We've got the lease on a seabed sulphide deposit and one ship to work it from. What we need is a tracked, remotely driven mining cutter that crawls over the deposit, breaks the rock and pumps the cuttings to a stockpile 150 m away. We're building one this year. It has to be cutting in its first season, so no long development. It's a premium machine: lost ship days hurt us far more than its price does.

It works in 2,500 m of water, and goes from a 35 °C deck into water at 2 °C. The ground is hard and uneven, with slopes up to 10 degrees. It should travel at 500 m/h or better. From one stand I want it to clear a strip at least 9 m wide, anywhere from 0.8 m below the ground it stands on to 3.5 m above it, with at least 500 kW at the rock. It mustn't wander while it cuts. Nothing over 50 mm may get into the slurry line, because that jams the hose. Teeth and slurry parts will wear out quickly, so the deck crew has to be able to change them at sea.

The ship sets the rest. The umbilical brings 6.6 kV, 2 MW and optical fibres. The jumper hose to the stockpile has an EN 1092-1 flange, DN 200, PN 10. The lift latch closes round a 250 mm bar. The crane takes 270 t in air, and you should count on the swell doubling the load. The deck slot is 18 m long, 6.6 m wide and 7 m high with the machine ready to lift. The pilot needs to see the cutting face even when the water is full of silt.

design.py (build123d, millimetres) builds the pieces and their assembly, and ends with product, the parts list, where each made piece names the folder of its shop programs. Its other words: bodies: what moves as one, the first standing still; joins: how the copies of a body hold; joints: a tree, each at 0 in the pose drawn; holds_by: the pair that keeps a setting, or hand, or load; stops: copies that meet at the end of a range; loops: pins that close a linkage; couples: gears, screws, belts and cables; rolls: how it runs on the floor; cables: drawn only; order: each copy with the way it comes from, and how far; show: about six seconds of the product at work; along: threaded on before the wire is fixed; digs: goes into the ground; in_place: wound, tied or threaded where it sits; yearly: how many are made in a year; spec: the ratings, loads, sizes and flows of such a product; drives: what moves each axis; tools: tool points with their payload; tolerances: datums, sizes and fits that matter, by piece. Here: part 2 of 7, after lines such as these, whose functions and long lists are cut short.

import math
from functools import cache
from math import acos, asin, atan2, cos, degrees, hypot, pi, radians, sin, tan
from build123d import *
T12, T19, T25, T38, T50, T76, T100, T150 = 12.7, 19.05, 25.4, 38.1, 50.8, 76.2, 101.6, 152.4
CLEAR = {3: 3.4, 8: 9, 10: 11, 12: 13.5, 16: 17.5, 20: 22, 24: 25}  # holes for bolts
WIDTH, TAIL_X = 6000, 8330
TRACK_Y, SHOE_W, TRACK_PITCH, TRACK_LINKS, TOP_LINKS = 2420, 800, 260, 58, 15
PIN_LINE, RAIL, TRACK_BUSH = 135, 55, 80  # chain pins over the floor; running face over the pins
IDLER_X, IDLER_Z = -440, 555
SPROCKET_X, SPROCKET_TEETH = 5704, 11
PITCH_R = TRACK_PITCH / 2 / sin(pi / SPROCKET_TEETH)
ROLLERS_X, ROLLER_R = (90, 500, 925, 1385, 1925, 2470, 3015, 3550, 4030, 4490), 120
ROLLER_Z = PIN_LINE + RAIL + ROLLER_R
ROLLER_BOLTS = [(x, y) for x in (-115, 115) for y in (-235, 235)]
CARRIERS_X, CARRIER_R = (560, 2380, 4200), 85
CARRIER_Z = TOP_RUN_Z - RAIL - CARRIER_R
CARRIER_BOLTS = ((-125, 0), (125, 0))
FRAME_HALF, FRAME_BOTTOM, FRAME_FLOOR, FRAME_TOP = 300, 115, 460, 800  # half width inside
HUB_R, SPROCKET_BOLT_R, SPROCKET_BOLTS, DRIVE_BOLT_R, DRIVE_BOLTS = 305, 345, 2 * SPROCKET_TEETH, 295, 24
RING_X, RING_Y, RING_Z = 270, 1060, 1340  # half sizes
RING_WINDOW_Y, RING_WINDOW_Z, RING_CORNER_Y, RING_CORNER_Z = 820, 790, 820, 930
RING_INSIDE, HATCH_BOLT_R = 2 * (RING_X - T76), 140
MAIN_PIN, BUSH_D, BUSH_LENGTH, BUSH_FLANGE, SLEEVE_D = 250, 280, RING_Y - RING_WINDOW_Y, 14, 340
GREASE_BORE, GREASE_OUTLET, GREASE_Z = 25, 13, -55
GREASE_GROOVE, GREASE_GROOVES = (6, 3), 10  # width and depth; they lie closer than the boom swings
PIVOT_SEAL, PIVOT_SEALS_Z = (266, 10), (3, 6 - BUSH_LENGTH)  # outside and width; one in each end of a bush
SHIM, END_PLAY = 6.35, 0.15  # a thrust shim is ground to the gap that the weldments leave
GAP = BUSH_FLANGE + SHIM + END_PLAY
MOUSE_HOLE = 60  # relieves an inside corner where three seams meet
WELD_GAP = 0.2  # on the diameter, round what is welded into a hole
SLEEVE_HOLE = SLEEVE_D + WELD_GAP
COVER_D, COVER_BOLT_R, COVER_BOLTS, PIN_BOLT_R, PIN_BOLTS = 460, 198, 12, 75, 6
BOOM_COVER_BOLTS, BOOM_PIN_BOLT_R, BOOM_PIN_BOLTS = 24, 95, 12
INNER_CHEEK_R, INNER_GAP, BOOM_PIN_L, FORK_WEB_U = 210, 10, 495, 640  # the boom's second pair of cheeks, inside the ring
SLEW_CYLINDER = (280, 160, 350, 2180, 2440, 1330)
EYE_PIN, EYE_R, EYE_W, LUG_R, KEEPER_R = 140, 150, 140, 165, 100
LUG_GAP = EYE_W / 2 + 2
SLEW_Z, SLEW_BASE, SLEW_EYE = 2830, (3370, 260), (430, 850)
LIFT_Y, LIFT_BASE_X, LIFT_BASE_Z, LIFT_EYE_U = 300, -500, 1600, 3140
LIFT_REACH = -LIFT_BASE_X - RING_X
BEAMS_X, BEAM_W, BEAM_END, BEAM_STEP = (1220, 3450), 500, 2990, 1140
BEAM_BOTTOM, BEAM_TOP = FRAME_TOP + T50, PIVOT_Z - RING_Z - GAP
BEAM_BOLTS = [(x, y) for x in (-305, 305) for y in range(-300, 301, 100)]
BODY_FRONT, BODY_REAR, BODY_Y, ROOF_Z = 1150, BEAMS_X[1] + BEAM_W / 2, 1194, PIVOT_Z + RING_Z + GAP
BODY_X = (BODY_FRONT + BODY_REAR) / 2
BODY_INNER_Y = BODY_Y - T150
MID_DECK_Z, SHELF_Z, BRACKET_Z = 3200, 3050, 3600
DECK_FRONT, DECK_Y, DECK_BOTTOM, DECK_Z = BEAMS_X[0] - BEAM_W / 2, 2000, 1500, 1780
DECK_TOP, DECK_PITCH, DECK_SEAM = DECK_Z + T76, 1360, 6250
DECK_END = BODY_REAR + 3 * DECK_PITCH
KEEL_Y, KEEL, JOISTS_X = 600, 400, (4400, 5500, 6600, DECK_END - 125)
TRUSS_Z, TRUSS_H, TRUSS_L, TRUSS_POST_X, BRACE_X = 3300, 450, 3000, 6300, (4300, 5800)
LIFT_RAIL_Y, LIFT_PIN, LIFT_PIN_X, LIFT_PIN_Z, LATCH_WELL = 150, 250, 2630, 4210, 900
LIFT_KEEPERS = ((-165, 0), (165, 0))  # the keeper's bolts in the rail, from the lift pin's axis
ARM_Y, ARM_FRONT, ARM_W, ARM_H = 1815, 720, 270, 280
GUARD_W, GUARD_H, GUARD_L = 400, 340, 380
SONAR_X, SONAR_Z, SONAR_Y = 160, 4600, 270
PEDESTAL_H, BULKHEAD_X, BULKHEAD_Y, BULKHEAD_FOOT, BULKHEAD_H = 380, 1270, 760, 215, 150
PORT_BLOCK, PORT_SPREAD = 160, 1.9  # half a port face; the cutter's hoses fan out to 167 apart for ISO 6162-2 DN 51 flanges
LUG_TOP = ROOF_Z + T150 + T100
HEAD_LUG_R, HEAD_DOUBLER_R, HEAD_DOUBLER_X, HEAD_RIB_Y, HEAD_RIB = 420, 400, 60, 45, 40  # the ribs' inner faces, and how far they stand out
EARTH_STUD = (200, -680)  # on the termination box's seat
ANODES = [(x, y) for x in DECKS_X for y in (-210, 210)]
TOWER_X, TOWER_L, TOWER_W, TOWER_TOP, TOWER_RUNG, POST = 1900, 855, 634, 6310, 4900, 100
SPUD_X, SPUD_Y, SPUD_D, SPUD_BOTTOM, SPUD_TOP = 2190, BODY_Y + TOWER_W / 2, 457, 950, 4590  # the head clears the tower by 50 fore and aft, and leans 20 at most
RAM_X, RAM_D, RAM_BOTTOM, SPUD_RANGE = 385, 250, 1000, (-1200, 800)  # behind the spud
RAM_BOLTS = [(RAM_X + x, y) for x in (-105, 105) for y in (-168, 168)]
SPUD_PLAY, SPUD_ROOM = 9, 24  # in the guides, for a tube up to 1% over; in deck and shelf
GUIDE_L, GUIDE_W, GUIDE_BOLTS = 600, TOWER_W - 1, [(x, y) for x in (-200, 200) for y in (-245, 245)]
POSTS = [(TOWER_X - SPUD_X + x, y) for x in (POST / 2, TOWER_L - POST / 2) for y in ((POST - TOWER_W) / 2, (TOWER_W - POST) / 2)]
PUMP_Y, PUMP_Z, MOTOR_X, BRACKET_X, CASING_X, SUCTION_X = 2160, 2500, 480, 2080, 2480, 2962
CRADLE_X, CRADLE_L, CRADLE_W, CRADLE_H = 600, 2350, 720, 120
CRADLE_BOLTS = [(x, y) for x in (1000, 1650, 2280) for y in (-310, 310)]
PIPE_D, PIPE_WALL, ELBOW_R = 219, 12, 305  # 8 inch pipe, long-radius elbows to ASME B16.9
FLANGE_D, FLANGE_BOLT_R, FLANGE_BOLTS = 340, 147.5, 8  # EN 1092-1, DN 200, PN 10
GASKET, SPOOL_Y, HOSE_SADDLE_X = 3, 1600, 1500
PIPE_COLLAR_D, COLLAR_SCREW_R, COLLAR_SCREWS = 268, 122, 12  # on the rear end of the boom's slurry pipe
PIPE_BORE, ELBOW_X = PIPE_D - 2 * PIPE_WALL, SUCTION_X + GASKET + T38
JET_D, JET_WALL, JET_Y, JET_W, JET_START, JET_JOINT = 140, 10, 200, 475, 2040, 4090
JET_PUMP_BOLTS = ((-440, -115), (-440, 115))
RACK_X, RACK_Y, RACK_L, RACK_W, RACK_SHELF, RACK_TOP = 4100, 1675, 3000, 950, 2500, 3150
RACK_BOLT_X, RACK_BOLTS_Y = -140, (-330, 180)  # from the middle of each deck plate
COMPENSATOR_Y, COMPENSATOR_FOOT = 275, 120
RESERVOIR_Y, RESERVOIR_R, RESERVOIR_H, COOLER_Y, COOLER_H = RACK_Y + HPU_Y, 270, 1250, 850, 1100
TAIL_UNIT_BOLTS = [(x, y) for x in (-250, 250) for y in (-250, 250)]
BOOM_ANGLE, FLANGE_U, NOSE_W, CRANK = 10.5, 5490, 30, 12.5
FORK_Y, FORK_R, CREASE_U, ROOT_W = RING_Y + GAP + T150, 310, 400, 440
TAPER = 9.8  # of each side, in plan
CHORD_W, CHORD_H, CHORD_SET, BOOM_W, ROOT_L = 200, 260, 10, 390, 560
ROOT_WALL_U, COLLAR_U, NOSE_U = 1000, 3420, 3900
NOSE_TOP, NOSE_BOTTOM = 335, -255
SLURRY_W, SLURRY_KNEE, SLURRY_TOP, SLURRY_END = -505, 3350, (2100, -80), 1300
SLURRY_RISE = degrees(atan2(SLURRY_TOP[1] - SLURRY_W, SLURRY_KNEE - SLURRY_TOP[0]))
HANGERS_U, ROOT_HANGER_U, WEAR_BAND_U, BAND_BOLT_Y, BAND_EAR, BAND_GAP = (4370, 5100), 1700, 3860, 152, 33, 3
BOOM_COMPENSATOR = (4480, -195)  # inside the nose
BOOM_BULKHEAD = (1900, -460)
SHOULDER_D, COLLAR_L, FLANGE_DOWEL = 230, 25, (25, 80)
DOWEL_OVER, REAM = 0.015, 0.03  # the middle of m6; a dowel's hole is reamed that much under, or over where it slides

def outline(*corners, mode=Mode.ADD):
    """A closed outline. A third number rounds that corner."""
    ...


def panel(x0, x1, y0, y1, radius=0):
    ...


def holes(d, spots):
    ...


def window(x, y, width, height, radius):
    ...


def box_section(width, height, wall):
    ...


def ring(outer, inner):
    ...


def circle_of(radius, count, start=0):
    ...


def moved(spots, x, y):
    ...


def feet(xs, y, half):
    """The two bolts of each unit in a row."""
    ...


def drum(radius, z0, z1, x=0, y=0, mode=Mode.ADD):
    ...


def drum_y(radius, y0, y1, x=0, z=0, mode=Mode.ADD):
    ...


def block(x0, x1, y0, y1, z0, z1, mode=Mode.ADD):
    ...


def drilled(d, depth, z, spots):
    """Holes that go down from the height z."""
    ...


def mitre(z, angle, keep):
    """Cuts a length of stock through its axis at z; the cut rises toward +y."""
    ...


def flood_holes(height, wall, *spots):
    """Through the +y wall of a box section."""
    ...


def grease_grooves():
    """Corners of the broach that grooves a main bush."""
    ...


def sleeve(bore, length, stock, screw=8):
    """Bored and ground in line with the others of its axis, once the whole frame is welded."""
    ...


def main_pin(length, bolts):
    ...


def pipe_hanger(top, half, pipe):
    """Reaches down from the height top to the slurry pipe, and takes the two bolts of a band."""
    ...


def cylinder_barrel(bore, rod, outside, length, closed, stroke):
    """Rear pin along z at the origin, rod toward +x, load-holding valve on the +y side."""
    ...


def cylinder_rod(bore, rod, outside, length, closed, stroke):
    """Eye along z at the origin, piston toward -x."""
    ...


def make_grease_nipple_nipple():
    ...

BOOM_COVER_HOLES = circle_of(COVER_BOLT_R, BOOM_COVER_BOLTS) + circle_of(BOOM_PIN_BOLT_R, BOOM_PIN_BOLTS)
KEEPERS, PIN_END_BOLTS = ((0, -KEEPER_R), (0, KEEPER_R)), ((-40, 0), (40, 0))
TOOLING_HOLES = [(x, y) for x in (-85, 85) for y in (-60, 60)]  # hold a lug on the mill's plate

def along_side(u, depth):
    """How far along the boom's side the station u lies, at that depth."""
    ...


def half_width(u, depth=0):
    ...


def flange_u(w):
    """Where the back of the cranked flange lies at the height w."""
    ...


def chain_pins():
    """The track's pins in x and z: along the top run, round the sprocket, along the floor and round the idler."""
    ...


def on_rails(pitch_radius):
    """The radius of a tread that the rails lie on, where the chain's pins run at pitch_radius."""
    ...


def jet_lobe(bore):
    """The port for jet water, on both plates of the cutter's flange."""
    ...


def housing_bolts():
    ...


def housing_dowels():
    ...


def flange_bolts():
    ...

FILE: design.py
def make_idler_wheel():
    with BuildPart() as part:
        drum_y(on_rails(IDLER_Z - PIN_LINE), -125, 125)
        drum_y(372, -52, 52)
        drum_y(130, -169, 169)
        drum_y(60.1, -170, 170, mode=Mode.SUBTRACT)
    return part.part


def make_roller_axle():
    top = FRAME_FLOOR - ROLLER_Z
    with BuildPart() as part:
        drum_y(45, -280, 280)
        for way in (-1, 1):
            drum_y(85, way * 180, way * (FRAME_HALF - 5))
            block(-60, 60, way * 185, way * (FRAME_HALF - 10), 0, top - 10)
            block(-145, 145, way * 180, way * (FRAME_HALF - 5), top - 50, top)
        drilled(CLEAR[24], 50, top, ROLLER_BOLTS)
    return part.part


def make_roller_shell():
    with BuildPart() as part:
        drum_y(95, -179, 179)
        for way in (-1, 1):
            drum_y(ROLLER_R, way * 55, way * 130)
            drum_y(ROLLER_R + 20, way * 128, way * 152)
        drum_y(45.1, -180, 180, mode=Mode.SUBTRACT)
    return part.part


def make_carrier_stand():
    foot = FRAME_TOP - CARRIER_Z
    with BuildPart() as part:
        block(-165, 165, -220, 220, foot, foot + 50)
        for way in (-1, 1):
            block(-70, 70, way * 160, way * 210, foot + 40, 0)
            drum_y(70, way * 160, way * 210)
        drum_y(35, -170, 170)
        drilled(CLEAR[24], 50, foot + 50, CARRIER_BOLTS)
    return part.part


def make_carrier_shell():
    with BuildPart() as part:
        drum_y(CARRIER_R, -159, 159)
        for way in (-1, 1):  # flanges steer the top run by its rails
            drum_y(CARRIER_R + 20, way * 128, way * 152)
        drum_y(35.1, -160, 160, mode=Mode.SUBTRACT)
    return part.part


def make_travel_motor():
    # Spindle, brake and motor; z points outboard
    with BuildPart() as part:
        drum(330, -FRAME_HALF, -FRAME_HALF + 65)
        drum(270, -FRAME_HALF + 60, -100)
        drum(230, -FRAME_HALF - T150 - 20, -FRAME_HALF + 5)
        drum(150, -640, -FRAME_HALF)
        block(-110, 110, -110, 110, -720, -630)
        drum(170, -110, 250)
        drilled(24, 55, -FRAME_HALF + 55, circle_of(DRIVE_BOLT_R, DRIVE_BOLTS))
    return part.part


def make_drive_hub():
    # Ring gear and planet stages, with the bolted end cover.
    with BuildPart() as part:
        drum(SPROCKET_BOLT_R + 30, -99, -T76 / 2)
        drum(HUB_R, -T76 / 2, 470)
        chamfer(part.edges().sort_by(Axis.Z)[-1], 12)
        drum(HUB_R - 70, 460, 485)
        for x, y in circle_of(HUB_R - 40, 16):
            drum(14, 465, 484, x, y)
        drum(170.1, -99, 251, mode=Mode.SUBTRACT)
        drilled(24, 50, -T76 / 2, circle_of(SPROCKET_BOLT_R, SPROCKET_BOLTS))
    return part.part


def make_sprocket():
    # The chain's bushes bottom in its gaps.
    with BuildPart() as part:
        with BuildSketch():
            Circle(PITCH_R + 30)
            holes(TRACK_BUSH + 2, circle_of(PITCH_R + 0.9, SPROCKET_TEETH))
            with PolarLocations(PITCH_R, SPROCKET_TEETH):
                Polygon((-20, -35), (45, -75), (45, 75), (-20, 35), align=None, mode=Mode.SUBTRACT)
            holes(2 * HUB_R + 2, [(0, 0)])
            holes(CLEAR[24], circle_of(SPROCKET_BOLT_R, SPROCKET_BOLTS))
        extrude(amount=T76)
    return part.part


def make_track():
    # A closed chain with its shoes, drawn in x and z. The sprocket's teeth take the bushes between its rails.
    half = TRACK_PITCH / 2
    with BuildPart() as link:
        with BuildSketch():
            outline((-122, 60), (104, 60), (126, 42), (158, 28), (167, 40), (138, 57), (112, 86), (-68, 86), (-84, PIN_LINE), (-108, PIN_LINE), (-122, 82))
        extrude(amount=SHOE_W / 2, both=True)
        block(104, 180, 0, 62, -126, 126, mode=Mode.SUBTRACT)
        drum(TRACK_BUSH / 2, -61, 61, half)
        for way in (-1, 1):
            for x, z0, z1 in ((half, 60, 90), (-half, 92, 122)):
                drum(RAIL - 2, *sorted((way * z0, way * z1)), x)
                block(0, x, -RAIL, 40, *sorted((way * z0, way * z1)))
            drum(24, *sorted((way * 62, way * 124)), half)
            block(-60, 60, -RAIL, 62, *sorted((way * 60, way * 122)))
            for x in (-25, 45):
                block(x - 14, x + 14, 80, 102, way * 91 - 14, way * 91 + 14)
        drum(26, -125, 125, -half, mode=Mode.SUBTRACT)
        drum_y(30, 55, 100, 10, mode=Mode.SUBTRACT)
    pins = chain_pins()
    places = [Location((p + q) / 2, (0, 0, degrees(atan2(q.Y - p.Y, q.X - p.X)))) for p, q in zip(pins, pins[1:] + pins[:1])]
    return Part(Compound([link.part.solid().moved(place) for place in places]).wrapped)


# ---------------------------------------------------------------- chassis


def make_beam_sole():
    # Half of a cross beam's bottom flange, widened where the track frame is bolted on. It is drilled after welding, together with that frame's pad.
    half = BEAM_W / 2
    with BuildPart() as part:
        with BuildSketch():
            outline((-half, 0), (half, 0), (half, 1950), (355, 2080), (355, 2760), (half, 2860), (half, BEAM_END), (-half, BEAM_END), (-half, 2860), (-355, 2760), (-355, 2080), (-half, 1950))
            holes(CLEAR[24], moved(BEAM_BOLTS, 0, TRACK_Y))
        extrude(amount=T76)
    return part.part


def make_beam_web():
    with BuildPart() as part:
        with BuildSketch():
            outline((0, BEAM_BOTTOM + T76), (BEAM_END, BEAM_BOTTOM + T76), (BEAM_END, BEAM_STEP - T76), (DECK_Y, BEAM_STEP - T76), (DECK_Y, BEAM_TOP - T76), (0, BEAM_TOP - T76))
            holes(190, [(1010, 1075), (1580, 1075)])
        extrude(amount=T76)
    return part.part


def make_beam_top():
    with BuildPart() as part:
        with BuildSketch():
            panel(-BEAM_W / 2, BEAM_W / 2, 0, DECK_Y)
        extrude(amount=T76)
    return part.part


def make_beam_step():
    # Top flange of a cross beam where it passes through the track.
    with BuildPart() as part:
        with BuildSketch():
            panel(-BEAM_W / 2, BEAM_W / 2, DECK_Y, WIDTH / 2)
        extrude(amount=T76)
    return part.part


def make_beam_tie():
    # Joins the two cross beams under the body's webs
    with BuildPart() as part:
        with BuildSketch():
            panel(BEAMS_X[0] + BEAM_W / 2, BEAMS_X[1] - BEAM_W / 2, BEAM_BOTTOM, BEAM_TOP)
            holes(200, [(BODY_X - 450, 1075), (BODY_X + 350, 1075)])
        extrude(amount=T150)
    return part.part


def make_body_floor():
    with BuildPart() as part:
        with BuildSketch():
            panel(BODY_FRONT + T150, BODY_REAR - T150, 0, BODY_INNER_Y)
            holes(220, [(BODY_X - 450, 520), (BODY_X + 450, 520)])
        extrude(amount=T150)
    return part.part


def make_front_bulkhead():
    # Half of the wall behind the ring; slew cylinders and slurry hose pass its window.
    with BuildPart() as part:
        with BuildSketch():
            outline((0, BEAM_TOP), (BODY_Y, BEAM_TOP), (BODY_Y, SHELF_Z), (1490, SHELF_Z), (1490, 3850, 60), (BODY_Y, ROOF_Z), (0, ROOF_Z),
                    (0, 3110), (1040, 3110, 90), (1040, 2200, 90), (0, 2200))
            holes(240, [(900, 3580)])
            holes(MOUSE_HOLE, [(BODY_Y, SHELF_Z)])
            window(830, 1700, 330, 260, 100)
        extrude(amount=T150)
    return part.part


def make_rear_bulkhead():
    # Half of the wall that the slew cylinders push on
    with BuildPart() as part:
        with BuildSketch():
            outline((0, BEAM_TOP), (BODY_Y, BEAM_TOP), (BODY_Y, ROOF_Z), (0, ROOF_Z), (0, 2520), (950, 2520, 120), (950, 1930, 120), (0, 1930))
            holes(200, [(200, 3560)])
        extrude(amount=T150)
    return part.part


def make_slew_base_lug():
    # Holds a slew cylinder's barrel
    reach = BODY_REAR - T150 - SLEW_BASE[0]
    with BuildPart() as part:
        with BuildSketch():
            Circle(LUG_R)
            outline((-20, 2 - LUG_R), (reach, -245), (reach, 245), (-20, LUG_R - 2))
            holes(EYE_PIN, [(0, 0)])
            holes(16, KEEPERS)
            holes(8.5, TOOLING_HOLES)
        extrude(amount=T76)
    return part.part


def make_slurry_cross_pipe():
    # With its elbow and two flanges, a spool that is unbolted when worn
    with BuildPart() as part:
        with BuildSketch():
            ring(PIPE_D, PIPE_D - 2 * PIPE_WALL)
        extrude(amount=PUMP_Y - ELBOW_R - SPOOL_Y)
    return part.part


def make_pipe_stand():
    # The suction hose slides over it as the boom moves
    with BuildPart() as part:
        with BuildSketch():
            outline((-260, BEAM_TOP + T150), (260, BEAM_TOP + T150), (260, PUMP_Z - 30), (-260, PUMP_Z - 30))
            window(0, PUMP_Z, 2 * PIPE_D, PIPE_D + 10, PIPE_D / 2)
        extrude(amount=T50)
    return part.part


def make_hose_flange():
    # Takes an end of the slurry hose
    with BuildPart() as part:
        with BuildSketch():
            ring(FLANGE_D, PIPE_BORE)
            holes(20, flange_bolts())
        extrude(amount=T38)
    return part.part


def make_slurry_elbow():
    with BuildPart() as part:
        with BuildSketch(Plane.YZ):
            ring(PIPE_D, PIPE_BORE)
        revolve(axis=Axis((0, ELBOW_R, 0), (0, 0, 1)), revolution_arc=90)
    return part.part


def make_body_web_front():
    with BuildPart() as part:
        with BuildSketch():
            panel(BODY_FRONT + T150, BODY_X, BEAM_TOP, ROOF_Z)
            window(1800, 2450, 560, 820, 150)
            holes(280, [(1560, 3580)])
        extrude(amount=T150)
    return part.part


def make_body_web_rear():
    with BuildPart() as part:
        with BuildSketch():
            panel(BODY_X, BODY_REAR - T150, BEAM_TOP, ROOF_Z)
            window(3045, 2380, 850, 820, 130)
            holes(240, [(3200, 3440)])
        extrude(amount=T150)
    return part.part


def make_suction_flange():
    with BuildPart() as part:
        with BuildSketch():
            ring(FLANGE_D, PIPE_BORE)
            holes(CLEAR[20], flange_bolts())
        extrude(amount=T38)
    return part.part


def make_suction_gasket():
    # EN 1514-1, DN 200, full face
    with BuildPart() as part:
        with BuildSketch():
            ring(FLANGE_D, PIPE_BORE)
            holes(CLEAR[20], flange_bolts())
        extrude(amount=GASKET)
    return part.part


def make_mid_deck():
    # Ties the webs behind the upper inner lug
    with BuildPart() as part:
        with BuildSketch():
            panel(BODY_FRONT + T150, BODY_REAR - T150, 0, BODY_INNER_Y)
            window(SLEW_BASE[0] - 170, SLEW_BASE[1] + 170, 640, 680, 100)
            holes(300, [(1900, 520)])
        extrude(amount=T150)
    return part.part


def make_body_roof():
    with BuildPart() as part:
        with BuildSketch():
            panel(BODY_FRONT + T150, BODY_REAR - T150, 0, BODY_INNER_Y)
            window(3150, 560, 460, 420, 100)
            window(LIFT_PIN_X, 0, LATCH_WELL, 2 * LIFT_RAIL_Y - 20, 60)  # the ship's latch closes under the lift pin in this well
        extrude(amount=T150)
    return part.part


def make_foot_lug():
    # Lowest lug of the slew joint.
    with BuildPart() as part:
        with BuildSketch():
            Circle(400)
            outline((-100, -387), (DECK_FRONT, -720), (DECK_FRONT, 720), (-100, 387))
            holes(SLEEVE_HOLE, [(0, 0)])
        extrude(amount=T150)
        drilled(20, 48, T150, circle_of(COVER_BOLT_R, COVER_BOLTS))
    return part.part


def make_foot_lug_doubler():
    with BuildPart() as part:
        with BuildSketch():
            Circle(380)
            outline((-95, -368), (DECK_FRONT, -700), (DECK_FRONT, 700), (-95, 368))
            holes(COVER_D + 60, [(0, 0)])
        extrude(amount=T150)
    return part.part


def make_inner_lug():
    # Reaches into the ring's window; its neck lets the ring's posts swing by.
    with BuildPart() as part:
        with BuildSketch():
            Circle(330)
            outline((0, -330), (900, -330, 150), (BODY_FRONT, -520), (BODY_FRONT, 520), (900, 330, 150), (0, 330))
            holes(SLEEVE_HOLE, [(0, 0)])
        extrude(amount=T150)
        drilled(20, 48, T150, circle_of(COVER_BOLT_R, COVER_BOLTS))
    return part.part


def make_inner_lug_doubler():
    with BuildPart() as part:
        with BuildSketch():
            Circle(315)
            outline((0, -315), (910, -315, 150), (BODY_FRONT, -500), (BODY_FRONT, 500), (910, 315, 150), (0, 315))
            holes(COVER_D + 60, [(0, 0)])
        extrude(amount=T100)
    return part.part


def make_head_lug():
    with BuildPart() as part:
        with BuildSketch():
            Circle(HEAD_LUG_R)
            outline((-70, -414), (BODY_FRONT, -620, 200), (TOWER_X - T76, -620), (TOWER_X - T76, 620), (BODY_FRONT, 620, 200), (-70, 414))
            holes(SLEEVE_HOLE, [(0, 0)])
        extrude(amount=T150)
        drilled(20, 48, T150, circle_of(COVER_BOLT_R, COVER_BOLTS))
    return part.part


def make_pin_sleeve(stock=0):
    # Holds a main pin
    return sleeve(MAIN_PIN + 0.1, T150, stock)


def make_inner_pin_sleeve(stock=0):
    # Holds the inner end of a boom pin
    return sleeve(MAIN_PIN + 0.1, T76, stock)


def make_head_lug_doubler():
    with BuildPart() as part:
        with BuildSketch():
            with Locations((HEAD_DOUBLER_X, 0)):  # set back, so that the sonar looks down over it
                Circle(HEAD_DOUBLER_R)
            outline((-5, -394), (1000, -560), (1000, 560), (-5, 394))
            holes(COVER_D + 60, [(0, 0)])
            holes(20, feet([780], 0, 130))
        extrude(amount=T100)
    return part.part


def make_head_lug_rib():
    # Ties lug and doubler together at the front, and keeps the hoses off their edges.
    lug, doubler = -math.sqrt(HEAD_LUG_R ** 2 - HEAD_RIB_Y ** 2), HEAD_DOUBLER_X - math.sqrt(HEAD_DOUBLER_R ** 2 - HEAD_RIB_Y ** 2)
    with BuildPart() as part:
        with BuildSketch():
            outline((lug, 0), (lug, T150), (doubler, T150), (doubler, T150 + T100), (doubler - HEAD_RIB, T150 + T100, 30), (lug - HEAD_RIB, T150 + HEAD_RIB / 2, 60), (lug - HEAD_RIB, 0, 30))
        extrude(amount=T25)
    return part.part


def make_sonar_cheek():
    with BuildPart() as part:
        with BuildSketch():
            outline((SONAR_X - 300, LUG_TOP), (SONAR_X + 300, LUG_TOP), (SONAR_X + 190, SONAR_Z + 150, 110), (SONAR_X - 190, SONAR_Z + 150, 110))
            holes(80, [(SONAR_X, SONAR_Z)])
            holes(CLEAR[16], feet([SONAR_X], SONAR_Z, 75))
        extrude(amount=T38)
    return part.part


def make_lift_rail():
    # Holds the lift pin over the centre of mass
    with BuildPart() as part:
        with BuildSketch():
            outline((TOWER_X + 20, ROOF_Z), (BODY_REAR, ROOF_Z), (3450, LIFT_PIN_Z + 220, 100), (TOWER_X + 20, LIFT_PIN_Z + 220, 100))
            holes(LIFT_PIN + 0.5, [(LIFT_PIN_X, LIFT_PIN_Z)])
        extrude(amount=T150)
        drilled(16, 34, T150, moved(LIFT_KEEPERS, LIFT_PIN_X, LIFT_PIN_Z))
    return part.part


def make_lift_pin():
    # Takes the latch of the ship's lift line. Quenched and tempered bar, with 0.5 of play for its two welded rails
    with BuildPart() as part:
        drum(LIFT_PIN / 2, -2 * (LIFT_RAIL_Y + T150) - 20, 0)
        chamfer(part.edges().filter_by(GeomType.CIRCLE), 3)
        drilled(16, 34, 0, PIN_END_BOLTS)
    return part.part


def make_lift_pin_keeper():
    # Bolted to the lift pin's end and to the left rail
    with BuildPart() as part:
        with BuildSketch():
            RectangleRounded(400, 100, 20)
            holes(CLEAR[16], LIFT_KEEPERS + PIN_END_BOLTS)
        extrude(amount=T19)
    return part.part


def make_pedestal():
    length = PEDESTAL_H
    with BuildPart() as part:
        with BuildSketch():
            box_section(220, 220, 12)
        extrude(amount=length)
        flood_holes(220, 12, 80, length - 80)
    return part.part


def make_bulkhead_seat():
    # Carries the root of the cutter's hose loop
    with BuildPart() as part:
        with BuildSketch():
            RectangleRounded(520, 2 * PORT_BLOCK + 20, 30)
            holes(16, feet([0], 0, BULKHEAD_FOOT))
        extrude(amount=T25)
    return part.part


def make_side_girder_front():
    # Stands on both cross beams; the legs meet it from outside.
    with BuildPart() as part:
        with BuildSketch():
            outline((DECK_FRONT, BEAM_TOP), (DECK_FRONT + BEAM_W, BEAM_TOP), (DECK_FRONT + BEAM_W + 150, DECK_BOTTOM), (BODY_REAR - BEAM_W - 150, DECK_BOTTOM),
                    (BODY_REAR - BEAM_W, BEAM_TOP), (BODY_REAR, BEAM_TOP), (BODY_REAR, DECK_Z), (DECK_FRONT, DECK_Z))
            holes(170, [(2000, 1640), (2550, 1640)])
        extrude(amount=T76)
    return part.part


def make_side_deck():
    with BuildPart() as part:
        with BuildSketch():
            panel(DECK_FRONT, BODY_REAR, BODY_Y, DECK_Y)
            holes(SPUD_D + SPUD_ROOM, [(SPUD_X, SPUD_Y)])
            window(SPUD_X + RAM_X / 2 + 66, SPUD_Y, RAM_X + 130, RAM_D + 12, RAM_D / 2)
            holes(16, moved(GUIDE_BOLTS, SPUD_X, SPUD_Y))
            window(3300, SPUD_Y, 420, 340, 90)
        extrude(amount=T76)
    return part.part


def make_leg_rib():
    # Three of these arch over the track at each leg.
    end = WIDTH / 2
    with BuildPart() as part:
        with BuildSketch():
            outline((end - 130, BEAM_STEP), (end, BEAM_STEP), (end, 1600, 130), (DECK_Y, 1800), (DECK_Y, 1610), (end - 130, 1460, 50))
        extrude(amount=T50)
    return part.part


def make_leg_core():
    end = WIDTH / 2 - 35
    with BuildPart() as part:
        with BuildSketch():
            outline((end - 85, BEAM_STEP), (end, BEAM_STEP), (end, 1570, 100), (DECK_Y, 1765), (DECK_Y, 1620), (end - 85, 1470, 55))
        extrude(amount=T150)
    return part.part


def make_front_outrigger():
    # Carries the front of a cradle.
    with BuildPart() as part:
        with BuildSketch():
            outline((1230, BEAM_TOP - T76), (1520, BEAM_TOP - T76), (1750, 1600, 150), (2200, 1720), (PUMP_Y + CRADLE_W / 2, 1720), (PUMP_Y + CRADLE_W / 2, DECK_TOP), (1480, DECK_TOP, 100), (1070, 1580, 130))
            holes(200, [(1340, 1540)])
            holes(50, [(1940, 1770), (2030, 1780)])
        extrude(amount=T76)
    return part.part


def make_rear_outrigger():
    with BuildPart() as part:
        with BuildSketch():
            outline((DECK_Y, 1540), (PUMP_Y + CRADLE_W / 2, 1740), (PUMP_Y + CRADLE_W / 2, DECK_TOP), (DECK_Y, DECK_TOP))
            holes(110, [(2180, 1740)])
        extrude(amount=T76)
    return part.part


def make_cradle_rail():
    with BuildPart() as part:
        with BuildSketch():
            box_section(160, CRADLE_H, 16)
        extrude(amount=CRADLE_L)
    return part.part


def make_cradle_plate():
    # Takes the pump set on the left flank and the transformer on the right.
    with BuildPart() as part:
        with BuildSketch():
            panel(CRADLE_X, CRADLE_X + CRADLE_L, -CRADLE_W / 2, CRADLE_W / 2, 40)
            holes(24, CRADLE_BOLTS)
        extrude(amount=T50)
    return part.part


def make_tower_shelf():
    with BuildPart() as part:
        with BuildSketch():
            outline((BODY_FRONT, BODY_Y), (TOWER_X + TOWER_L + T76, BODY_Y), (TOWER_X + TOWER_L + T76, DECK_Y), (ARM_FRONT + 150, DECK_Y, 50), (ARM_FRONT + 150, 1600, 50))
            holes(SPUD_D + SPUD_ROOM, [(SPUD_X, SPUD_Y)])
            window(SPUD_X + RAM_X / 2 + 66, SPUD_Y, RAM_X + 130, RAM_D + 12, RAM_D / 2)
            holes(16, moved(GUIDE_BOLTS, SPUD_X, SPUD_Y))
            holes(24, moved(RAM_BOLTS, SPUD_X, SPUD_Y))
        extrude(amount=T76)
    return part.part


def make_guide_frame():
    # With the body's side it boxes a spud guide in, and takes the spud's side load off the bolts
    inner = -TOWER_W / 2
    with BuildPart() as part:
        with BuildSketch():
            panel(-GUIDE_L / 2 - 100, RAM_X + 210, inner, TOWER_W / 2 + 48)
            outline((-GUIDE_L / 2 - 0.5, inner - 10), (GUIDE_L / 2 + 0.5, inner - 10), (GUIDE_L / 2 + 0.5, TOWER_W / 2), (-GUIDE_L / 2 - 0.5, TOWER_W / 2), mode=Mode.SUBTRACT)
            holes(RAM_D + 12, [(RAM_X, 0)])
        extrude(amount=T38)
    return part.part


def make_tower_post():
    length = TOWER_TOP - SHELF_Z
    with BuildPart() as part:
        with BuildSketch():
            box_section(POST, POST, 12)
        extrude(amount=length)
        flood_holes(POST, 12, 80, length - 80)
    return part.part


def make_front_tower_cheek():
    with BuildPart() as part:
        with BuildSketch():
            outline((BODY_Y, SHELF_Z), (1570, SHELF_Z), (1700, 4150, 130), (640, 4290), (640, ROOF_Z), (BODY_Y, ROOF_Z))
            holes(95, [(1460, 4040)])
            holes(MOUSE_HOLE, [(BODY_Y, ROOF_Z)])
            holes(30, [(y, z) for y in (1030, 1180) for z in (4100, 4165)])
        extrude(amount=T76)
    return part.part


def make_rear_tower_cheek():
    with BuildPart() as part:
        with BuildSketch():
            outline((BODY_Y, SHELF_Z), (DECK_Y, SHELF_Z), (2130, 3260, 100), (2270, 4030, 140), (BODY_Y, 4200))
            holes(110, [(2080, 3890)])
            window(SPUD_Y, 3330, 260, 300, 80)
        extrude(amount=T76)
    return part.part


def make_tower_head_side():
    with BuildPart() as part:
        with BuildSketch():
            outline((0, 0), (0, -820), (135, -820), (135, -300, 210), (TOWER_L - 135, -300, 210), (TOWER_L - 135, -820), (TOWER_L, -820), (TOWER_L, 0))
        extrude(amount=T19)
    return part.part


def make_tower_head_end():
    half = TOWER_W / 2
    with BuildPart() as part:
        with BuildSketch():
            outline((-half, 0), (-half, -330), (POST - half, -330), (POST - half, -180, 50), (half - POST, -180, 50), (half - POST, -330), (half, -330), (half, 0))
        extrude(amount=T19)
    return part.part


def make_tower_rung_side():
    with BuildPart() as part:
        with BuildSketch():
            panel(20, TOWER_L - 20, -55, 55)
        extrude(amount=T19)
    return part.part


def make_tower_rung_end():
    with BuildPart() as part:
        with BuildSketch():
            Rectangle(TOWER_W - 40, 90)
        extrude(amount=T19)
    return part.part


def make_tower_clamp():
    # Line clamp on a weld plate, on a tower's outer post.
    with BuildPart() as part:
        block(-35, 35, -50, 50, 0, 45)
        chamfer(part.edges().group_by(Axis.Z)[-1], 5)
        for x in (-16, 16):
            drum_y(8, -50, 50, x, 24, mode=Mode.SUBTRACT)
    return part.part


def make_tower_crown_frame():
    # The spud and its cylinder are lowered through this.
    with BuildPart() as part:
        with BuildSketch():
            panel(TOWER_X - SPUD_X - 25, TOWER_X - SPUD_X + TOWER_L + 45, -TOWER_W / 2 - 25, TOWER_W / 2 + 25, 20)
            holes(SPUD_D + 40, [(0, 0)])
            window(RAM_X - 60, 0, 396, 420, 12)
            holes(16, POSTS)
        extrude(amount=T25)
    return part.part


def make_shoulder_arm():
    with BuildPart() as part:
        with BuildSketch():
            box_section(ARM_W, ARM_H, 25)
        extrude(amount=TOWER_X - 20 - ARM_FRONT)
    return part.part


def make_shoulder_arm_cap():
    with BuildPart() as part:
        with BuildSketch():
            RectangleRounded(ARM_W + 20, ARM_H + 20, 40)
            holes(28, [(x, y) for x in (-80, 80) for y in (-75, -25, 25, 75)])
        extrude(amount=T38)
    return part.part


def make_camera_guard():
    with BuildPart() as part:
        with BuildSketch():
            box_section(GUARD_W, GUARD_H, 16)
        extrude(amount=GUARD_L)
        with Locations(*[Location((x, GUARD_H / 2, GUARD_L / 2), (90, 0, 0)) for x in (-70, 70)]):
            Cylinder(CLEAR[12] / 2, 40, mode=Mode.SUBTRACT)
    return part.part


def make_junction_shelf():
    with BuildPart() as part:
        with BuildSketch():
            panel(TOWER_X + TOWER_L + T76, BODY_REAR, BODY_Y, 2250)
            holes(16, feet([3400], 1680, 200))
        extrude(amount=T50)
    return part.part


def make_junction_stay():
    with BuildPart() as part:
        with BuildSketch():
            outline((BODY_Y, 3020), (BODY_Y + 130, 3020), (2250, BRACKET_Z - 70), (2250, BRACKET_Z), (BODY_Y, BRACKET_Z))
            outline((BODY_Y + 110, 3150, 30), (1980, BRACKET_Z - 100, 15), (BODY_Y + 110, BRACKET_Z - 100, 30), mode=Mode.SUBTRACT)
        extrude(amount=T50)
    return part.part


def make_junction_guard():
    with BuildPart() as part:
        with BuildSketch():
            outline((3150, BRACKET_Z + T50), (3650, BRACKET_Z + T50), (3650, 4560, 30), (3150, 4700, 30))
            outline((3230, 3760, 30), (3570, 3760, 30), (3570, 4490, 30), (3230, 4585, 30), mode=Mode.SUBTRACT)
        extrude(amount=T25)
    return part.part


def make_keel():
    # Carries the rear deck
    with BuildPart() as part:
        with BuildSketch():
            box_section(KEEL, KEEL, 50)
        extrude(amount=DECK_END - BODY_REAR)
    return part.part


def make_deck_joist():
    with BuildPart() as part:
        with BuildSketch():
            box_section(250, DECK_Z - DECK_BOTTOM, 30)
        extrude(amount=2 * (DECK_Y - T76))
        flood_holes(DECK_Z - DECK_BOTTOM, 30, *[DECK_Y - T76 + y for y in (-200, 200)])
    return part.part


def make_side_girder_rear():
    with BuildPart() as part:
        with BuildSketch():
            panel(BODY_REAR, DECK_SEAM, DECK_BOTTOM, DECK_Z)
            holes(170, [(x, 1640) for x in (4000, 5000, 5850)])
        extrude(amount=T76)
    return part.part


def make_tail_girder():
    with BuildPart() as part:
        with BuildSketch():
            outline((DECK_SEAM, DECK_BOTTOM - 20), (DECK_END, DECK_BOTTOM - 20, 50), (DECK_END, DECK_Z), (DECK_SEAM, DECK_Z))
            holes(130, [(7280, 1630)])
        extrude(amount=T100)
    return part.part


def make_deck_sole():
    # Closes the rear deck's box from below
    with BuildPart() as part:
        with BuildSketch():
            panel(-DECK_PITCH / 2, DECK_PITCH / 2, KEEL_Y + KEEL / 2, DECK_Y - T76)
            holes(260, [(-330, 1000), (330, 1000)])
        extrude(amount=T76)
    return part.part


def make_belly_plate():
    # Ties the keels and takes the knocks of the seabed
    with BuildPart() as part:
        with BuildSketch():
            panel(-DECK_PITCH / 2, DECK_PITCH / 2, -KEEL_Y - KEEL / 4, KEEL_Y + KEEL / 4)
            holes(300, [(0, 0)])
        extrude(amount=T100)
    return part.part


def make_rear_deck():
    # Drilled and tapped after welding; the racks' holes through the racks' floors.
    with BuildPart() as part:
        with BuildSketch():
            panel(-DECK_PITCH / 2, DECK_PITCH / 2, 0, DECK_Y)
            holes(240, [(-330, 1000), (330, 1000)])
            holes(24, [(RACK_BOLT_X, RACK_Y + y) for y in RACK_BOLTS_Y])
            holes(20, feet([0], ANODES[1][1], 400))
        extrude(amount=T76)
    return part.part


def make_tail_plate():
    # Bumper and towing eyes
    with BuildPart() as part:
        with BuildSketch():
            outline((DECK_END, -1490), (TAIL_X, -450), (TAIL_X, 450), (DECK_END, 1490))
            holes(190, [(TAIL_X - 260, -300), (TAIL_X - 260, 300)])
        extrude(amount=T150)
    return part.part


def make_truss_post():
    length = TRUSS_Z - DECK_TOP
    with BuildPart() as part:
        with BuildSketch():
            box_section(KEEL - 40, KEEL, 40)
        extrude(amount=length)
        flood_holes(KEEL, 40, 80, length - 80)
    return part.part


def make_truss_brace():
    length = hypot(BRACE_X[1] - BRACE_X[0], TRUSS_Z - DECK_TOP)
    with BuildPart() as part:
        with BuildSketch(Plane.XY.offset(-200)):
            box_section(250, 250, 25)
        extrude(amount=length + 400)
        mitre(0, degrees(atan2(BRACE_X[1] - BRACE_X[0], TRUSS_Z - DECK_TOP)), Keep.TOP)
        mitre(length, degrees(atan2(BRACE_X[1] - BRACE_X[0], TRUSS_Z - DECK_TOP)), Keep.BOTTOM)
        flood_holes(250, 25, 300, length - 300)
    return part.part


def make_truss_flange():
    with BuildPart() as part:
        with BuildSketch():
            panel(BODY_REAR, BODY_REAR + TRUSS_L - 10, -KEEL / 2 - 20, KEEL / 2 + 20)
        extrude(amount=T76)
    return part.part


def make_truss_web():
    with BuildPart() as part:
        with BuildSketch():
            panel(BODY_REAR, BODY_REAR + TRUSS_L - 10, TRUSS_Z + T76, TRUSS_Z + TRUSS_H - T76)
            holes(190, [(BODY_REAR + 400 + 730 * k, TRUSS_Z + TRUSS_H / 2) for k in range(4)])
        extrude(amount=T76)
    return part.part


def make_riser_plate():
    # A jumper hose of 150 m is bolted over its hole. It ends at the seabed's stockpile or lift pump, and takes 2.5 of the pump's 7 bar
    with BuildPart() as part:
        with BuildSketch():
            RectangleRounded(700, 2 * KEEL_Y + KEEL, 60)
            holes(PIPE_BORE, [(0, 0)])
            holes(20, flange_bolts())
        extrude(amount=T76)
    return part.part


def make_termination_seat():
    with BuildPart() as part:
        with BuildSketch():
            RectangleRounded(900, 2 * KEEL_Y + KEEL, 60)
            holes(24, feet([0], -250, 390) + feet([0], 250, 390))
            holes(12, [EARTH_STUD])
        extrude(amount=T50)
    return part.part


def make_tail_seat():
    # Carries a reservoir and a cooler
    with BuildPart() as part:
        with BuildSketch():
            panel(-300, 300, COOLER_Y - 310, RESERVOIR_Y + 310, 30)
            holes(20, moved(TAIL_UNIT_BOLTS, 0, COOLER_Y) + moved(TAIL_UNIT_BOLTS, 0, RESERVOIR_Y))
        extrude(amount=T38)
    return part.part


# ---------------------------------------------------------------- slewing ring and main pivots


def make_ring_face():
    # Half of the ring's front or back.
    with BuildPart() as part:
        with BuildSketch():
            outline((0, RING_Z), (RING_CORNER_Y, RING_Z), (RING_Y, RING_CORNER_Z), (RING_Y, -RING_CORNER_Z), (RING_CORNER_Y, -RING_Z), (0, -RING_Z),
                    (0, -RING_WINDOW_Z), (RING_WINDOW_Y, -RING_WINDOW_Z, 60), (RING_WINDOW_Y, RING_WINDOW_Z, 60), (0, RING_WINDOW_Z))
            holes(110, [(860, -RING_CORNER_Z - 20), (860, RING_CORNER_Z + 20)])
        extrude(amount=T76)
    return part.part


def make_ring_bearing_plate():
    # One for each kingpin.
    with BuildPart() as part:
        with BuildSketch():
            Rectangle(RING_INSIDE, 2 * RING_CORNER_Y - 100)
            holes(SLEEVE_HOLE, [(0, 0)])
        extrude(amount=T150)
    return part.part


def make_ring_post_plate():
    end = RING_CORNER_Z - 27
    with BuildPart() as part:
        with BuildSketch():
            Rectangle(RING_INSIDE, 2 * end)
            holes(100, [(0, -end), (0, end)])  # they flood and drain the post
            holes(SLEEVE_HOLE, [(0, 0)])
        extrude(amount=T150)
    return part.part

def make_ring_post_liner():
    with BuildPart() as part:
        with BuildSketch():
            Rectangle(RING_INSIDE, 2 * RING_WINDOW_Z - 130)
            holes(200, [(0, -450), (0, 450)])
            holes(SLEEVE_HOLE, [(0, 0)])
        extrude(amount=T50)
    return part.part


def make_ring_corner_plate():
    with BuildPart() as part:
        with BuildSketch():
            Rectangle(RING_INSIDE, hypot(RING_Y - RING_CORNER_Y, RING_Z - RING_CORNER_Z))
            holes(220, [(0, 0)])
            holes(12, circle_of(HATCH_BOLT_R, 6))
        extrude(amount=T50)
    return part.part


def make_bush_sleeve(stock=0):
    # Holds a bush
    return sleeve(BUSH_D, BUSH_LENGTH, stock, screw=10)


def make_lift_lug():
    with BuildPart() as part:
        with BuildSketch():
            Circle(LUG_R)
            outline((-50, -157), (LIFT_REACH, -250), (LIFT_REACH, 250), (-50, 157))
            holes(EYE_PIN, [(0, 0)])
            holes(16, KEEPERS)
            holes(8.5, TOOLING_HOLES)
        extrude(amount=T76)
    return part.part


def make_slew_lug():
    # Takes a slew cylinder's rod; it reaches round the corner of the ring's post
    face, outer, inner = RING_X - SLEW_EYE[0], RING_Y - SLEW_EYE[1], RING_WINDOW_Y - SLEW_EYE[1]
    with BuildPart() as part:
        with BuildSketch():
            Circle(LUG_R - 10)
            outline((-10, LUG_R - 11), (face, outer), (face, inner), (face - 50, inner), (face - 50, inner - 80, 30), (-20, 2 - LUG_R + 10))
            holes(MOUSE_HOLE / 3, [(face, inner)])
            holes(EYE_PIN, [(0, 0)])
            holes(16, KEEPERS)
            holes(8.5, TOOLING_HOLES)
        extrude(amount=T76)
    return part.part


def make_ring_manifold_seat():
    with BuildPart() as part:
        with BuildSketch():
            RectangleRounded(1100, 260, 30)
            holes(20, feet([-300, 300], 0, 130))
        extrude(amount=T38)
    return part.part


def make_ring_hatch():
    # Closes a hand hole in the ring; the sea floods in at its middle.
    with BuildPart() as part:
        with BuildSketch():
            ring(2 * HATCH_BOLT_R + 50, 40)
            holes(CLEAR[12], circle_of(HATCH_BOLT_R, 6))
        extrude(amount=T12)
    return part.part


def make_main_bush(grooved=True):
    # Its flange takes the thrust; pressed 0.1 tight, 0.5 of running play. A ring groove over the pin's outlet feeds ten grooves that run from seal to seal
    (outside, width), (near, far) = PIVOT_SEAL, PIVOT_SEALS_Z
    with BuildPart() as part:
        drum(SLEEVE_D / 2 - 10, 0, BUSH_FLANGE)
        drum(BUSH_D / 2 + 0.05, -BUSH_LENGTH, 0)
        drum(MAIN_PIN / 2 + 0.25, -BUSH_LENGTH, BUSH_FLANGE, mode=Mode.SUBTRACT)
        drum(outside / 2, near, BUSH_FLANGE, mode=Mode.SUBTRACT)
        drum(outside / 2, -BUSH_LENGTH, far + width, mode=Mode.SUBTRACT)
        rims = part.edges().filter_by(GeomType.CIRCLE).group_by(Axis.Z)
        chamfer(rims[0] + rims[-1].sort_by(SortBy.RADIUS)[:1] + rims[-2].sort_by(SortBy.RADIUS)[:1], 1)
        if grooved:
            drum(MAIN_PIN / 2 + GREASE_GROOVE[1] + 0.5, GREASE_Z - GREASE_GROOVE[0] / 2, GREASE_Z + GREASE_GROOVE[0] / 2, mode=Mode.SUBTRACT)
            with BuildSketch():
                outline(*grease_grooves())
            extrude(amount=BUSH_LENGTH, both=True, mode=Mode.SUBTRACT)
    return part.part


def make_pivot_seal():
    # Its lips point outward: they keep grit out, and let old grease pass
    with BuildPart() as part:
        with BuildSketch():
            ring(PIVOT_SEAL[0], MAIN_PIN)
        extrude(amount=PIVOT_SEAL[1])
    return part.part


def make_main_pin():
    # Kingpin, locked to its cover and drilled for grease
    return main_pin(BUSH_LENGTH + GAP + T150, circle_of(PIN_BOLT_R, PIN_BOLTS))


def make_boom_pin():
    # Lies in an outer and an inner cheek, with the ring's bush between them
    return main_pin(BOOM_PIN_L, circle_of(BOOM_PIN_BOLT_R, BOOM_PIN_BOLTS))


def make_thrust_shim():
    # Slid in once the frames hang together. The upper two kingpins have none, and float
    with BuildPart() as part:
        with BuildSketch():
            ring(SLEEVE_D - 10, MAIN_PIN + 1)
        extrude(amount=SHIM)
    return part.part


def pin_cover(bolts):
    """Locks a pin, and closes its grease way on a film of sealant."""
    with BuildPart() as part:
        with BuildSketch():
            Circle(COVER_D / 2)
            holes(CLEAR[20], bolts)
            holes(10, [(0, 0)])
        extrude(amount=T25)
    return part.part


def make_pin_cover():
    return pin_cover(circle_of(COVER_BOLT_R, COVER_BOLTS) + circle_of(PIN_BOLT_R, PIN_BOLTS))


def make_boom_pin_cover():
    return pin_cover(BOOM_COVER_HOLES)


def make_grease_nipple():
    # In the middle of each cover
    return make_grease_nipple_nipple()


def make_slew_barrel():
    return cylinder_barrel(*SLEW_CYLINDER)


def make_slew_rod():
    return cylinder_rod(*SLEW_CYLINDER)


def make_eye_pin():
    # Cylinder pin of quenched and tempered bar, with 0.25 of play for its two welded lugs.
    length = 2 * (LUG_GAP + T76)
    with BuildPart() as part:
        drum(EYE_PIN / 2 - 0.125, -length, 0)
        chamfer(part.edges().filter_by(GeomType.CIRCLE), 3)
        drilled(16, 34, 0, PIN_END_BOLTS)
    return part.part


def make_pin_keeper():
    # Bolted to the pin's end and to a lug.
    with BuildPart() as part:
        with BuildSketch():
            Circle(KEEPER_R + 22)
            holes(CLEAR[16], KEEPERS + PIN_END_BOLTS)
        extrude(amount=T19)
    return part.part


# ---------------------------------------------------------------- boom


def make_boom_root_wall():
    # Ties the two sides; the slurry hose passes through it
    half = half_width(ROOT_WALL_U + T76, CHORD_SET + CHORD_W)
    with BuildPart() as part:
        with BuildSketch():
            panel(-half, half, -BOOM_W, BOOM_W - T25)
            holes(480, [(0, SLURRY_TOP[1] + 30)])
            holes(260, [(-520, 0), (520, 0)])
        extrude(amount=T76)
    return part.part


def make_boom_chord():
    length = along_side(NOSE_U, CHORD_SET + CHORD_W / 2) - ROOT_L
    with BuildPart() as part:
        with BuildSketch():
            box_section(CHORD_H, CHORD_W, 40)
        extrude(amount=length + 200)
        mitre(length, TAPER, Keep.BOTTOM)
        flood_holes(CHORD_W, 40, 300, length - 300)
    return part.part


def make_boom_lug_wall():
    # The lift cylinders push on it
    half = half_width(LIFT_EYE_U + LIFT_REACH + T76, CHORD_SET + CHORD_W)
    with BuildPart() as part:
        with BuildSketch():
            panel(-half, half, -BOOM_W, BOOM_W - T25)
            window(0, 20, 250, 340, 80)
        extrude(amount=T76)
    return part.part


def make_boom_diaphragm():
    # Backs the lift lugs and spreads their push to the chords
    start, depth = LIFT_EYE_U + LIFT_REACH + T76, CHORD_SET + CHORD_W
    with BuildPart() as part:
        with BuildSketch():
            outline((start, -half_width(start, depth)), (NOSE_U, -half_width(NOSE_U, depth)), (NOSE_U, half_width(NOSE_U, depth)), (start, half_width(start, depth)))
        extrude(amount=T50)
    return part.part


def make_deck_cleat():
    # Joins the deck to the flat of a chord
    with BuildPart() as part:
        with BuildSketch():
            panel(along_side(ROOT_WALL_U + 120, CHORD_SET + CHORD_W), along_side(LIFT_EYE_U + LIFT_REACH - 20, CHORD_SET + CHORD_W), BOOM_W - 130, BOOM_W - T25)
        extrude(amount=T50)
    return part.part


def make_boom_neck_wall():
    half = half_width(NOSE_U)
    with BuildPart() as part:
        with BuildSketch():
            panel(-half, half, -BOOM_W, BOOM_W)
            window(0, 20, 420, 340, 80)
        extrude(amount=T50)
    return part.part


def make_boom_root_backing():
    with BuildPart() as part:
        with BuildSketch():
            panel(230, ROOT_L, -BOOM_W, BOOM_W)
        extrude(amount=T100)
    return part.part


def make_boom_root_plate():
    start = along_side(CREASE_U, T100)
    with BuildPart() as part:
        with BuildSketch():
            outline((start, -ROOT_W), (ROOT_L, -BOOM_W - 20), (ROOT_L, BOOM_W + 20), (start, ROOT_W))
            outline((100, -150, 140), (ROOT_L - 70, -150, 25), (ROOT_L - 70, 150, 25), (100, 150, 140), mode=Mode.SUBTRACT)
        extrude(amount=T100)
    return part.part


def make_boom_cheek():
    with BuildPart() as part:
        with BuildSketch():
            Circle(FORK_R)
            outline((-115, -288), (CREASE_U, -ROOT_W), (CREASE_U, ROOT_W), (-115, 288))
            holes(SLEEVE_HOLE, [(0, 0)])
        extrude(amount=T150)
        drilled(20, 48, T150, circle_of(COVER_BOLT_R, BOOM_COVER_BOLTS))
    return part.part


def make_boom_inner_cheek():
    # Reaches through the ring's window, and puts the boom pin in double shear
    with BuildPart() as part:
        with BuildSketch():
            Circle(INNER_CHEEK_R)
            outline((-60, 9 - INNER_CHEEK_R), (FORK_WEB_U, T50 - BOOM_W), (ROOT_WALL_U, T50 - BOOM_W), (ROOT_WALL_U, BOOM_W - T50), (FORK_WEB_U, BOOM_W - T50), (-60, INNER_CHEEK_R - 9))
            holes(SLEEVE_HOLE, [(0, 0)])
        extrude(amount=T76)
    return part.part


def make_boom_fork_web():
    # Three of these tie each inner cheek to the side of the boom
    with BuildPart() as part:
        with BuildSketch():
            inner, end = RING_WINDOW_Y - INNER_GAP, FORK_WEB_U + 260
            outline((FORK_WEB_U, inner), (end, inner), (end, half_width(end, 2 * T100)), (FORK_WEB_U, half_width(FORK_WEB_U, 2 * T100)))
        extrude(amount=T76)
    return part.part


def make_boom_gusset():
    # Rounds the end of the long opening, and carries the shear between the chords.
    gap = BOOM_W - CHORD_H
    with BuildPart() as part:
        with BuildSketch():
            panel(ROOT_L, 1060, -gap, gap)
            window(1100, 0, 600, 2 * gap - 50, gap - 30)
        extrude(amount=T76)
    return part.part


def make_boom_collar():
    start, end = along_side(COLLAR_U, 0), along_side(NOSE_U, CHORD_SET - T25)
    middle = (start + end) / 2 + 50
    with BuildPart() as part:
        with BuildSketch():
            panel(start, end, -BOOM_W + 10, BOOM_W - 10)
            window(middle, 0, 300, 250, 60)
            holes(100, [(middle, way * w) for w in (125, BOOM_W - 10) for way in (-1, 1)])  # scallops
        extrude(amount=T25)
    return part.part


def make_boom_deck():
    # Half of the top plate, with two openings for the hoses.
    start, depth = ROOT_WALL_U - 30, CHORD_SET + CHORD_W
    with BuildPart() as part:
        with BuildSketch():
            outline((start, 0), (NOSE_U, 0), (NOSE_U, half_width(NOSE_U, depth)), (start, half_width(start, depth)))
            window(1270, 560, 420, 340, 140)
            window(1950, 460, 560, 360, 140)
            holes(16, moved(JET_PUMP_BOLTS, JET_START, JET_Y) + [(BOOM_BULKHEAD[0], -BOOM_BULKHEAD[1] + y) for y in (-BULKHEAD_FOOT, BULKHEAD_FOOT)])
        extrude(amount=T25)
    return part.part


def make_nose_top():
    start, end, depth = NOSE_U + T50, flange_u(NOSE_TOP - T25), CHORD_SET + T38 + T25
    with BuildPart() as part:
        with BuildSketch():
            outline((start, -half_width(start, depth)), (end, -half_width(end, depth)), (end, half_width(end, depth)), (start, half_width(start, depth)))
            window(4600, -100, 520, 300, 120)
        extrude(amount=T25)
    return part.part


def make_nose_bottom():
    start, end, depth = NOSE_U + T50, flange_u(NOSE_BOTTOM), CHORD_SET + T38 + T25
    with BuildPart() as part:
        with BuildSketch():
            outline((start, -half_width(start, depth)), (end, -half_width(end, depth)), (end, half_width(end, depth)), (start, half_width(start, depth)))
            holes(200, [(4750, -230), (4750, 230)])
            holes(12, feet(BOOM_COMPENSATOR[:1], BOOM_COMPENSATOR[1], COMPENSATOR_FOOT))
        extrude(amount=T25)
    return part.part


def make_nose_liner():
    start = along_side(NOSE_U + T50, CHORD_SET + T38 + T25)
    with BuildPart() as part:
        with BuildSketch():
            outline((start, NOSE_BOTTOM), (along_side(flange_u(NOSE_BOTTOM), CHORD_SET + T38), NOSE_BOTTOM), (along_side(flange_u(NOSE_TOP), CHORD_SET + T38), NOSE_TOP), (start, NOSE_TOP))
            holes(70, [(4420, 50)])
        extrude(amount=T25)
    return part.part


def make_nose_side():
    start, top, bottom = along_side(NOSE_U + T50, CHORD_SET + T38), NOSE_TOP + 15, NOSE_BOTTOM - 15
    with BuildPart() as part:
        with BuildSketch():
            outline((start, 20 - BOOM_W), (along_side(flange_u(bottom), CHORD_SET), bottom), (along_side(flange_u(top), CHORD_SET), top), (start, BOOM_W - 10))
            outline((start + 60, -120, 30), (4800, -85, 70), (4800, 160, 70), (start + 60, 150, 30), mode=Mode.SUBTRACT)
            window(4950, 30, 110, 190, 50)
            holes(80, [(4780, 270), (4760, -190)])
        extrude(amount=T38)
    return part.part


def make_nose_pad():
    # Tapped pad for lamps and sensors.
    with BuildPart() as part:
        with BuildSketch():
            RectangleRounded(150, 56, 10)
            holes(12, feet([0], 0, 45))
        extrude(amount=T19)
    return part.part


def make_boom_flange():
    # One plate joins housing and jet pipe.
    with BuildPart() as part:
        with BuildSketch():
            RectangleRounded(750, 690, 50)
            jet_lobe(JET_D - 2 * JET_WALL)
            holes(540, [(0, 0)])
            holes(24, housing_bolts())
            holes(FLANGE_DOWEL[0] - REAM, housing_dowels())
        extrude(amount=T50)
    return part.part


def make_slurry_hanger():
    return pipe_hanger(NOSE_BOTTOM, 185, SLURRY_W)


def make_slurry_root_hanger():
    # Holds the slurry pipe's inner end
    return pipe_hanger(BOOM_W - T25, 200, SLURRY_TOP[1])


def make_slurry_nose_pipe():
    length = flange_u(SLURRY_W) - SLURRY_KNEE
    with BuildPart() as part:
        with BuildSketch(Plane.XY.offset(-200)):
            ring(PIPE_D, PIPE_D - 2 * PIPE_WALL)
        extrude(amount=length + 400)
        mitre(0, SLURRY_RISE / 2, Keep.TOP)
        mitre(length, CRANK, Keep.BOTTOM)
    return part.part


def make_slurry_riser_pipe():
    length = hypot(SLURRY_KNEE - SLURRY_TOP[0], SLURRY_TOP[1] - SLURRY_W)
    with BuildPart() as part:
        with BuildSketch(Plane.XY.offset(-200)):
            ring(PIPE_D, PIPE_D - 2 * PIPE_WALL)
        extrude(amount=length + 400)
        mitre(0, -SLURRY_RISE / 2, Keep.TOP)
        mitre(length, -SLURRY_RISE / 2, Keep.BOTTOM)
    return part.part


def make_slurry_root_pipe():
    length = SLURRY_TOP[0] - SLURRY_END
    with BuildPart() as part:
        with BuildSketch():
            ring(PIPE_D, PIPE_D - 2 * PIPE_WALL)
        extrude(amount=length + 200)
        mitre(length, SLURRY_RISE / 2, Keep.BOTTOM)
    return part.part


def make_slurry_pipe_band():
    # Clamps the pipe under a hanger, so that it can be lowered out of the boom when worn.
    with BuildPart() as part:
        with BuildSketch():
            ear, half = BAND_BOLT_Y + 23, PIPE_D / 2 + 22
            outline((-ear, -BAND_GAP), (-ear, -BAND_EAR), (-half, -BAND_EAR), (-half, -145, 100), (half, -145, 100), (half, -BAND_EAR), (ear, -BAND_EAR), (ear, -BAND_GAP))
            holes(PIPE_D, [(0, 0)])
        extrude(amount=T50)
        for way in (-1, 1):
            drum_y(CLEAR[16] / 2, -BAND_EAR, 0, way * BAND_BOLT_Y, T50 / 2, mode=Mode.SUBTRACT)
    return part.part


def make_slurry_collar():
    # Welded round the end of the boom's slurry pipe, and narrow enough to pass between the lift cylinders
    with BuildPart() as part:
        with BuildSketch():
            ring(PIPE_COLLAR_D, PIPE_D + WELD_GAP)
        extrude(amount=T25)
        drilled(8, 22, 22, circle_of(COLLAR_SCREW_R, COLLAR_SCREWS))
    return part.part
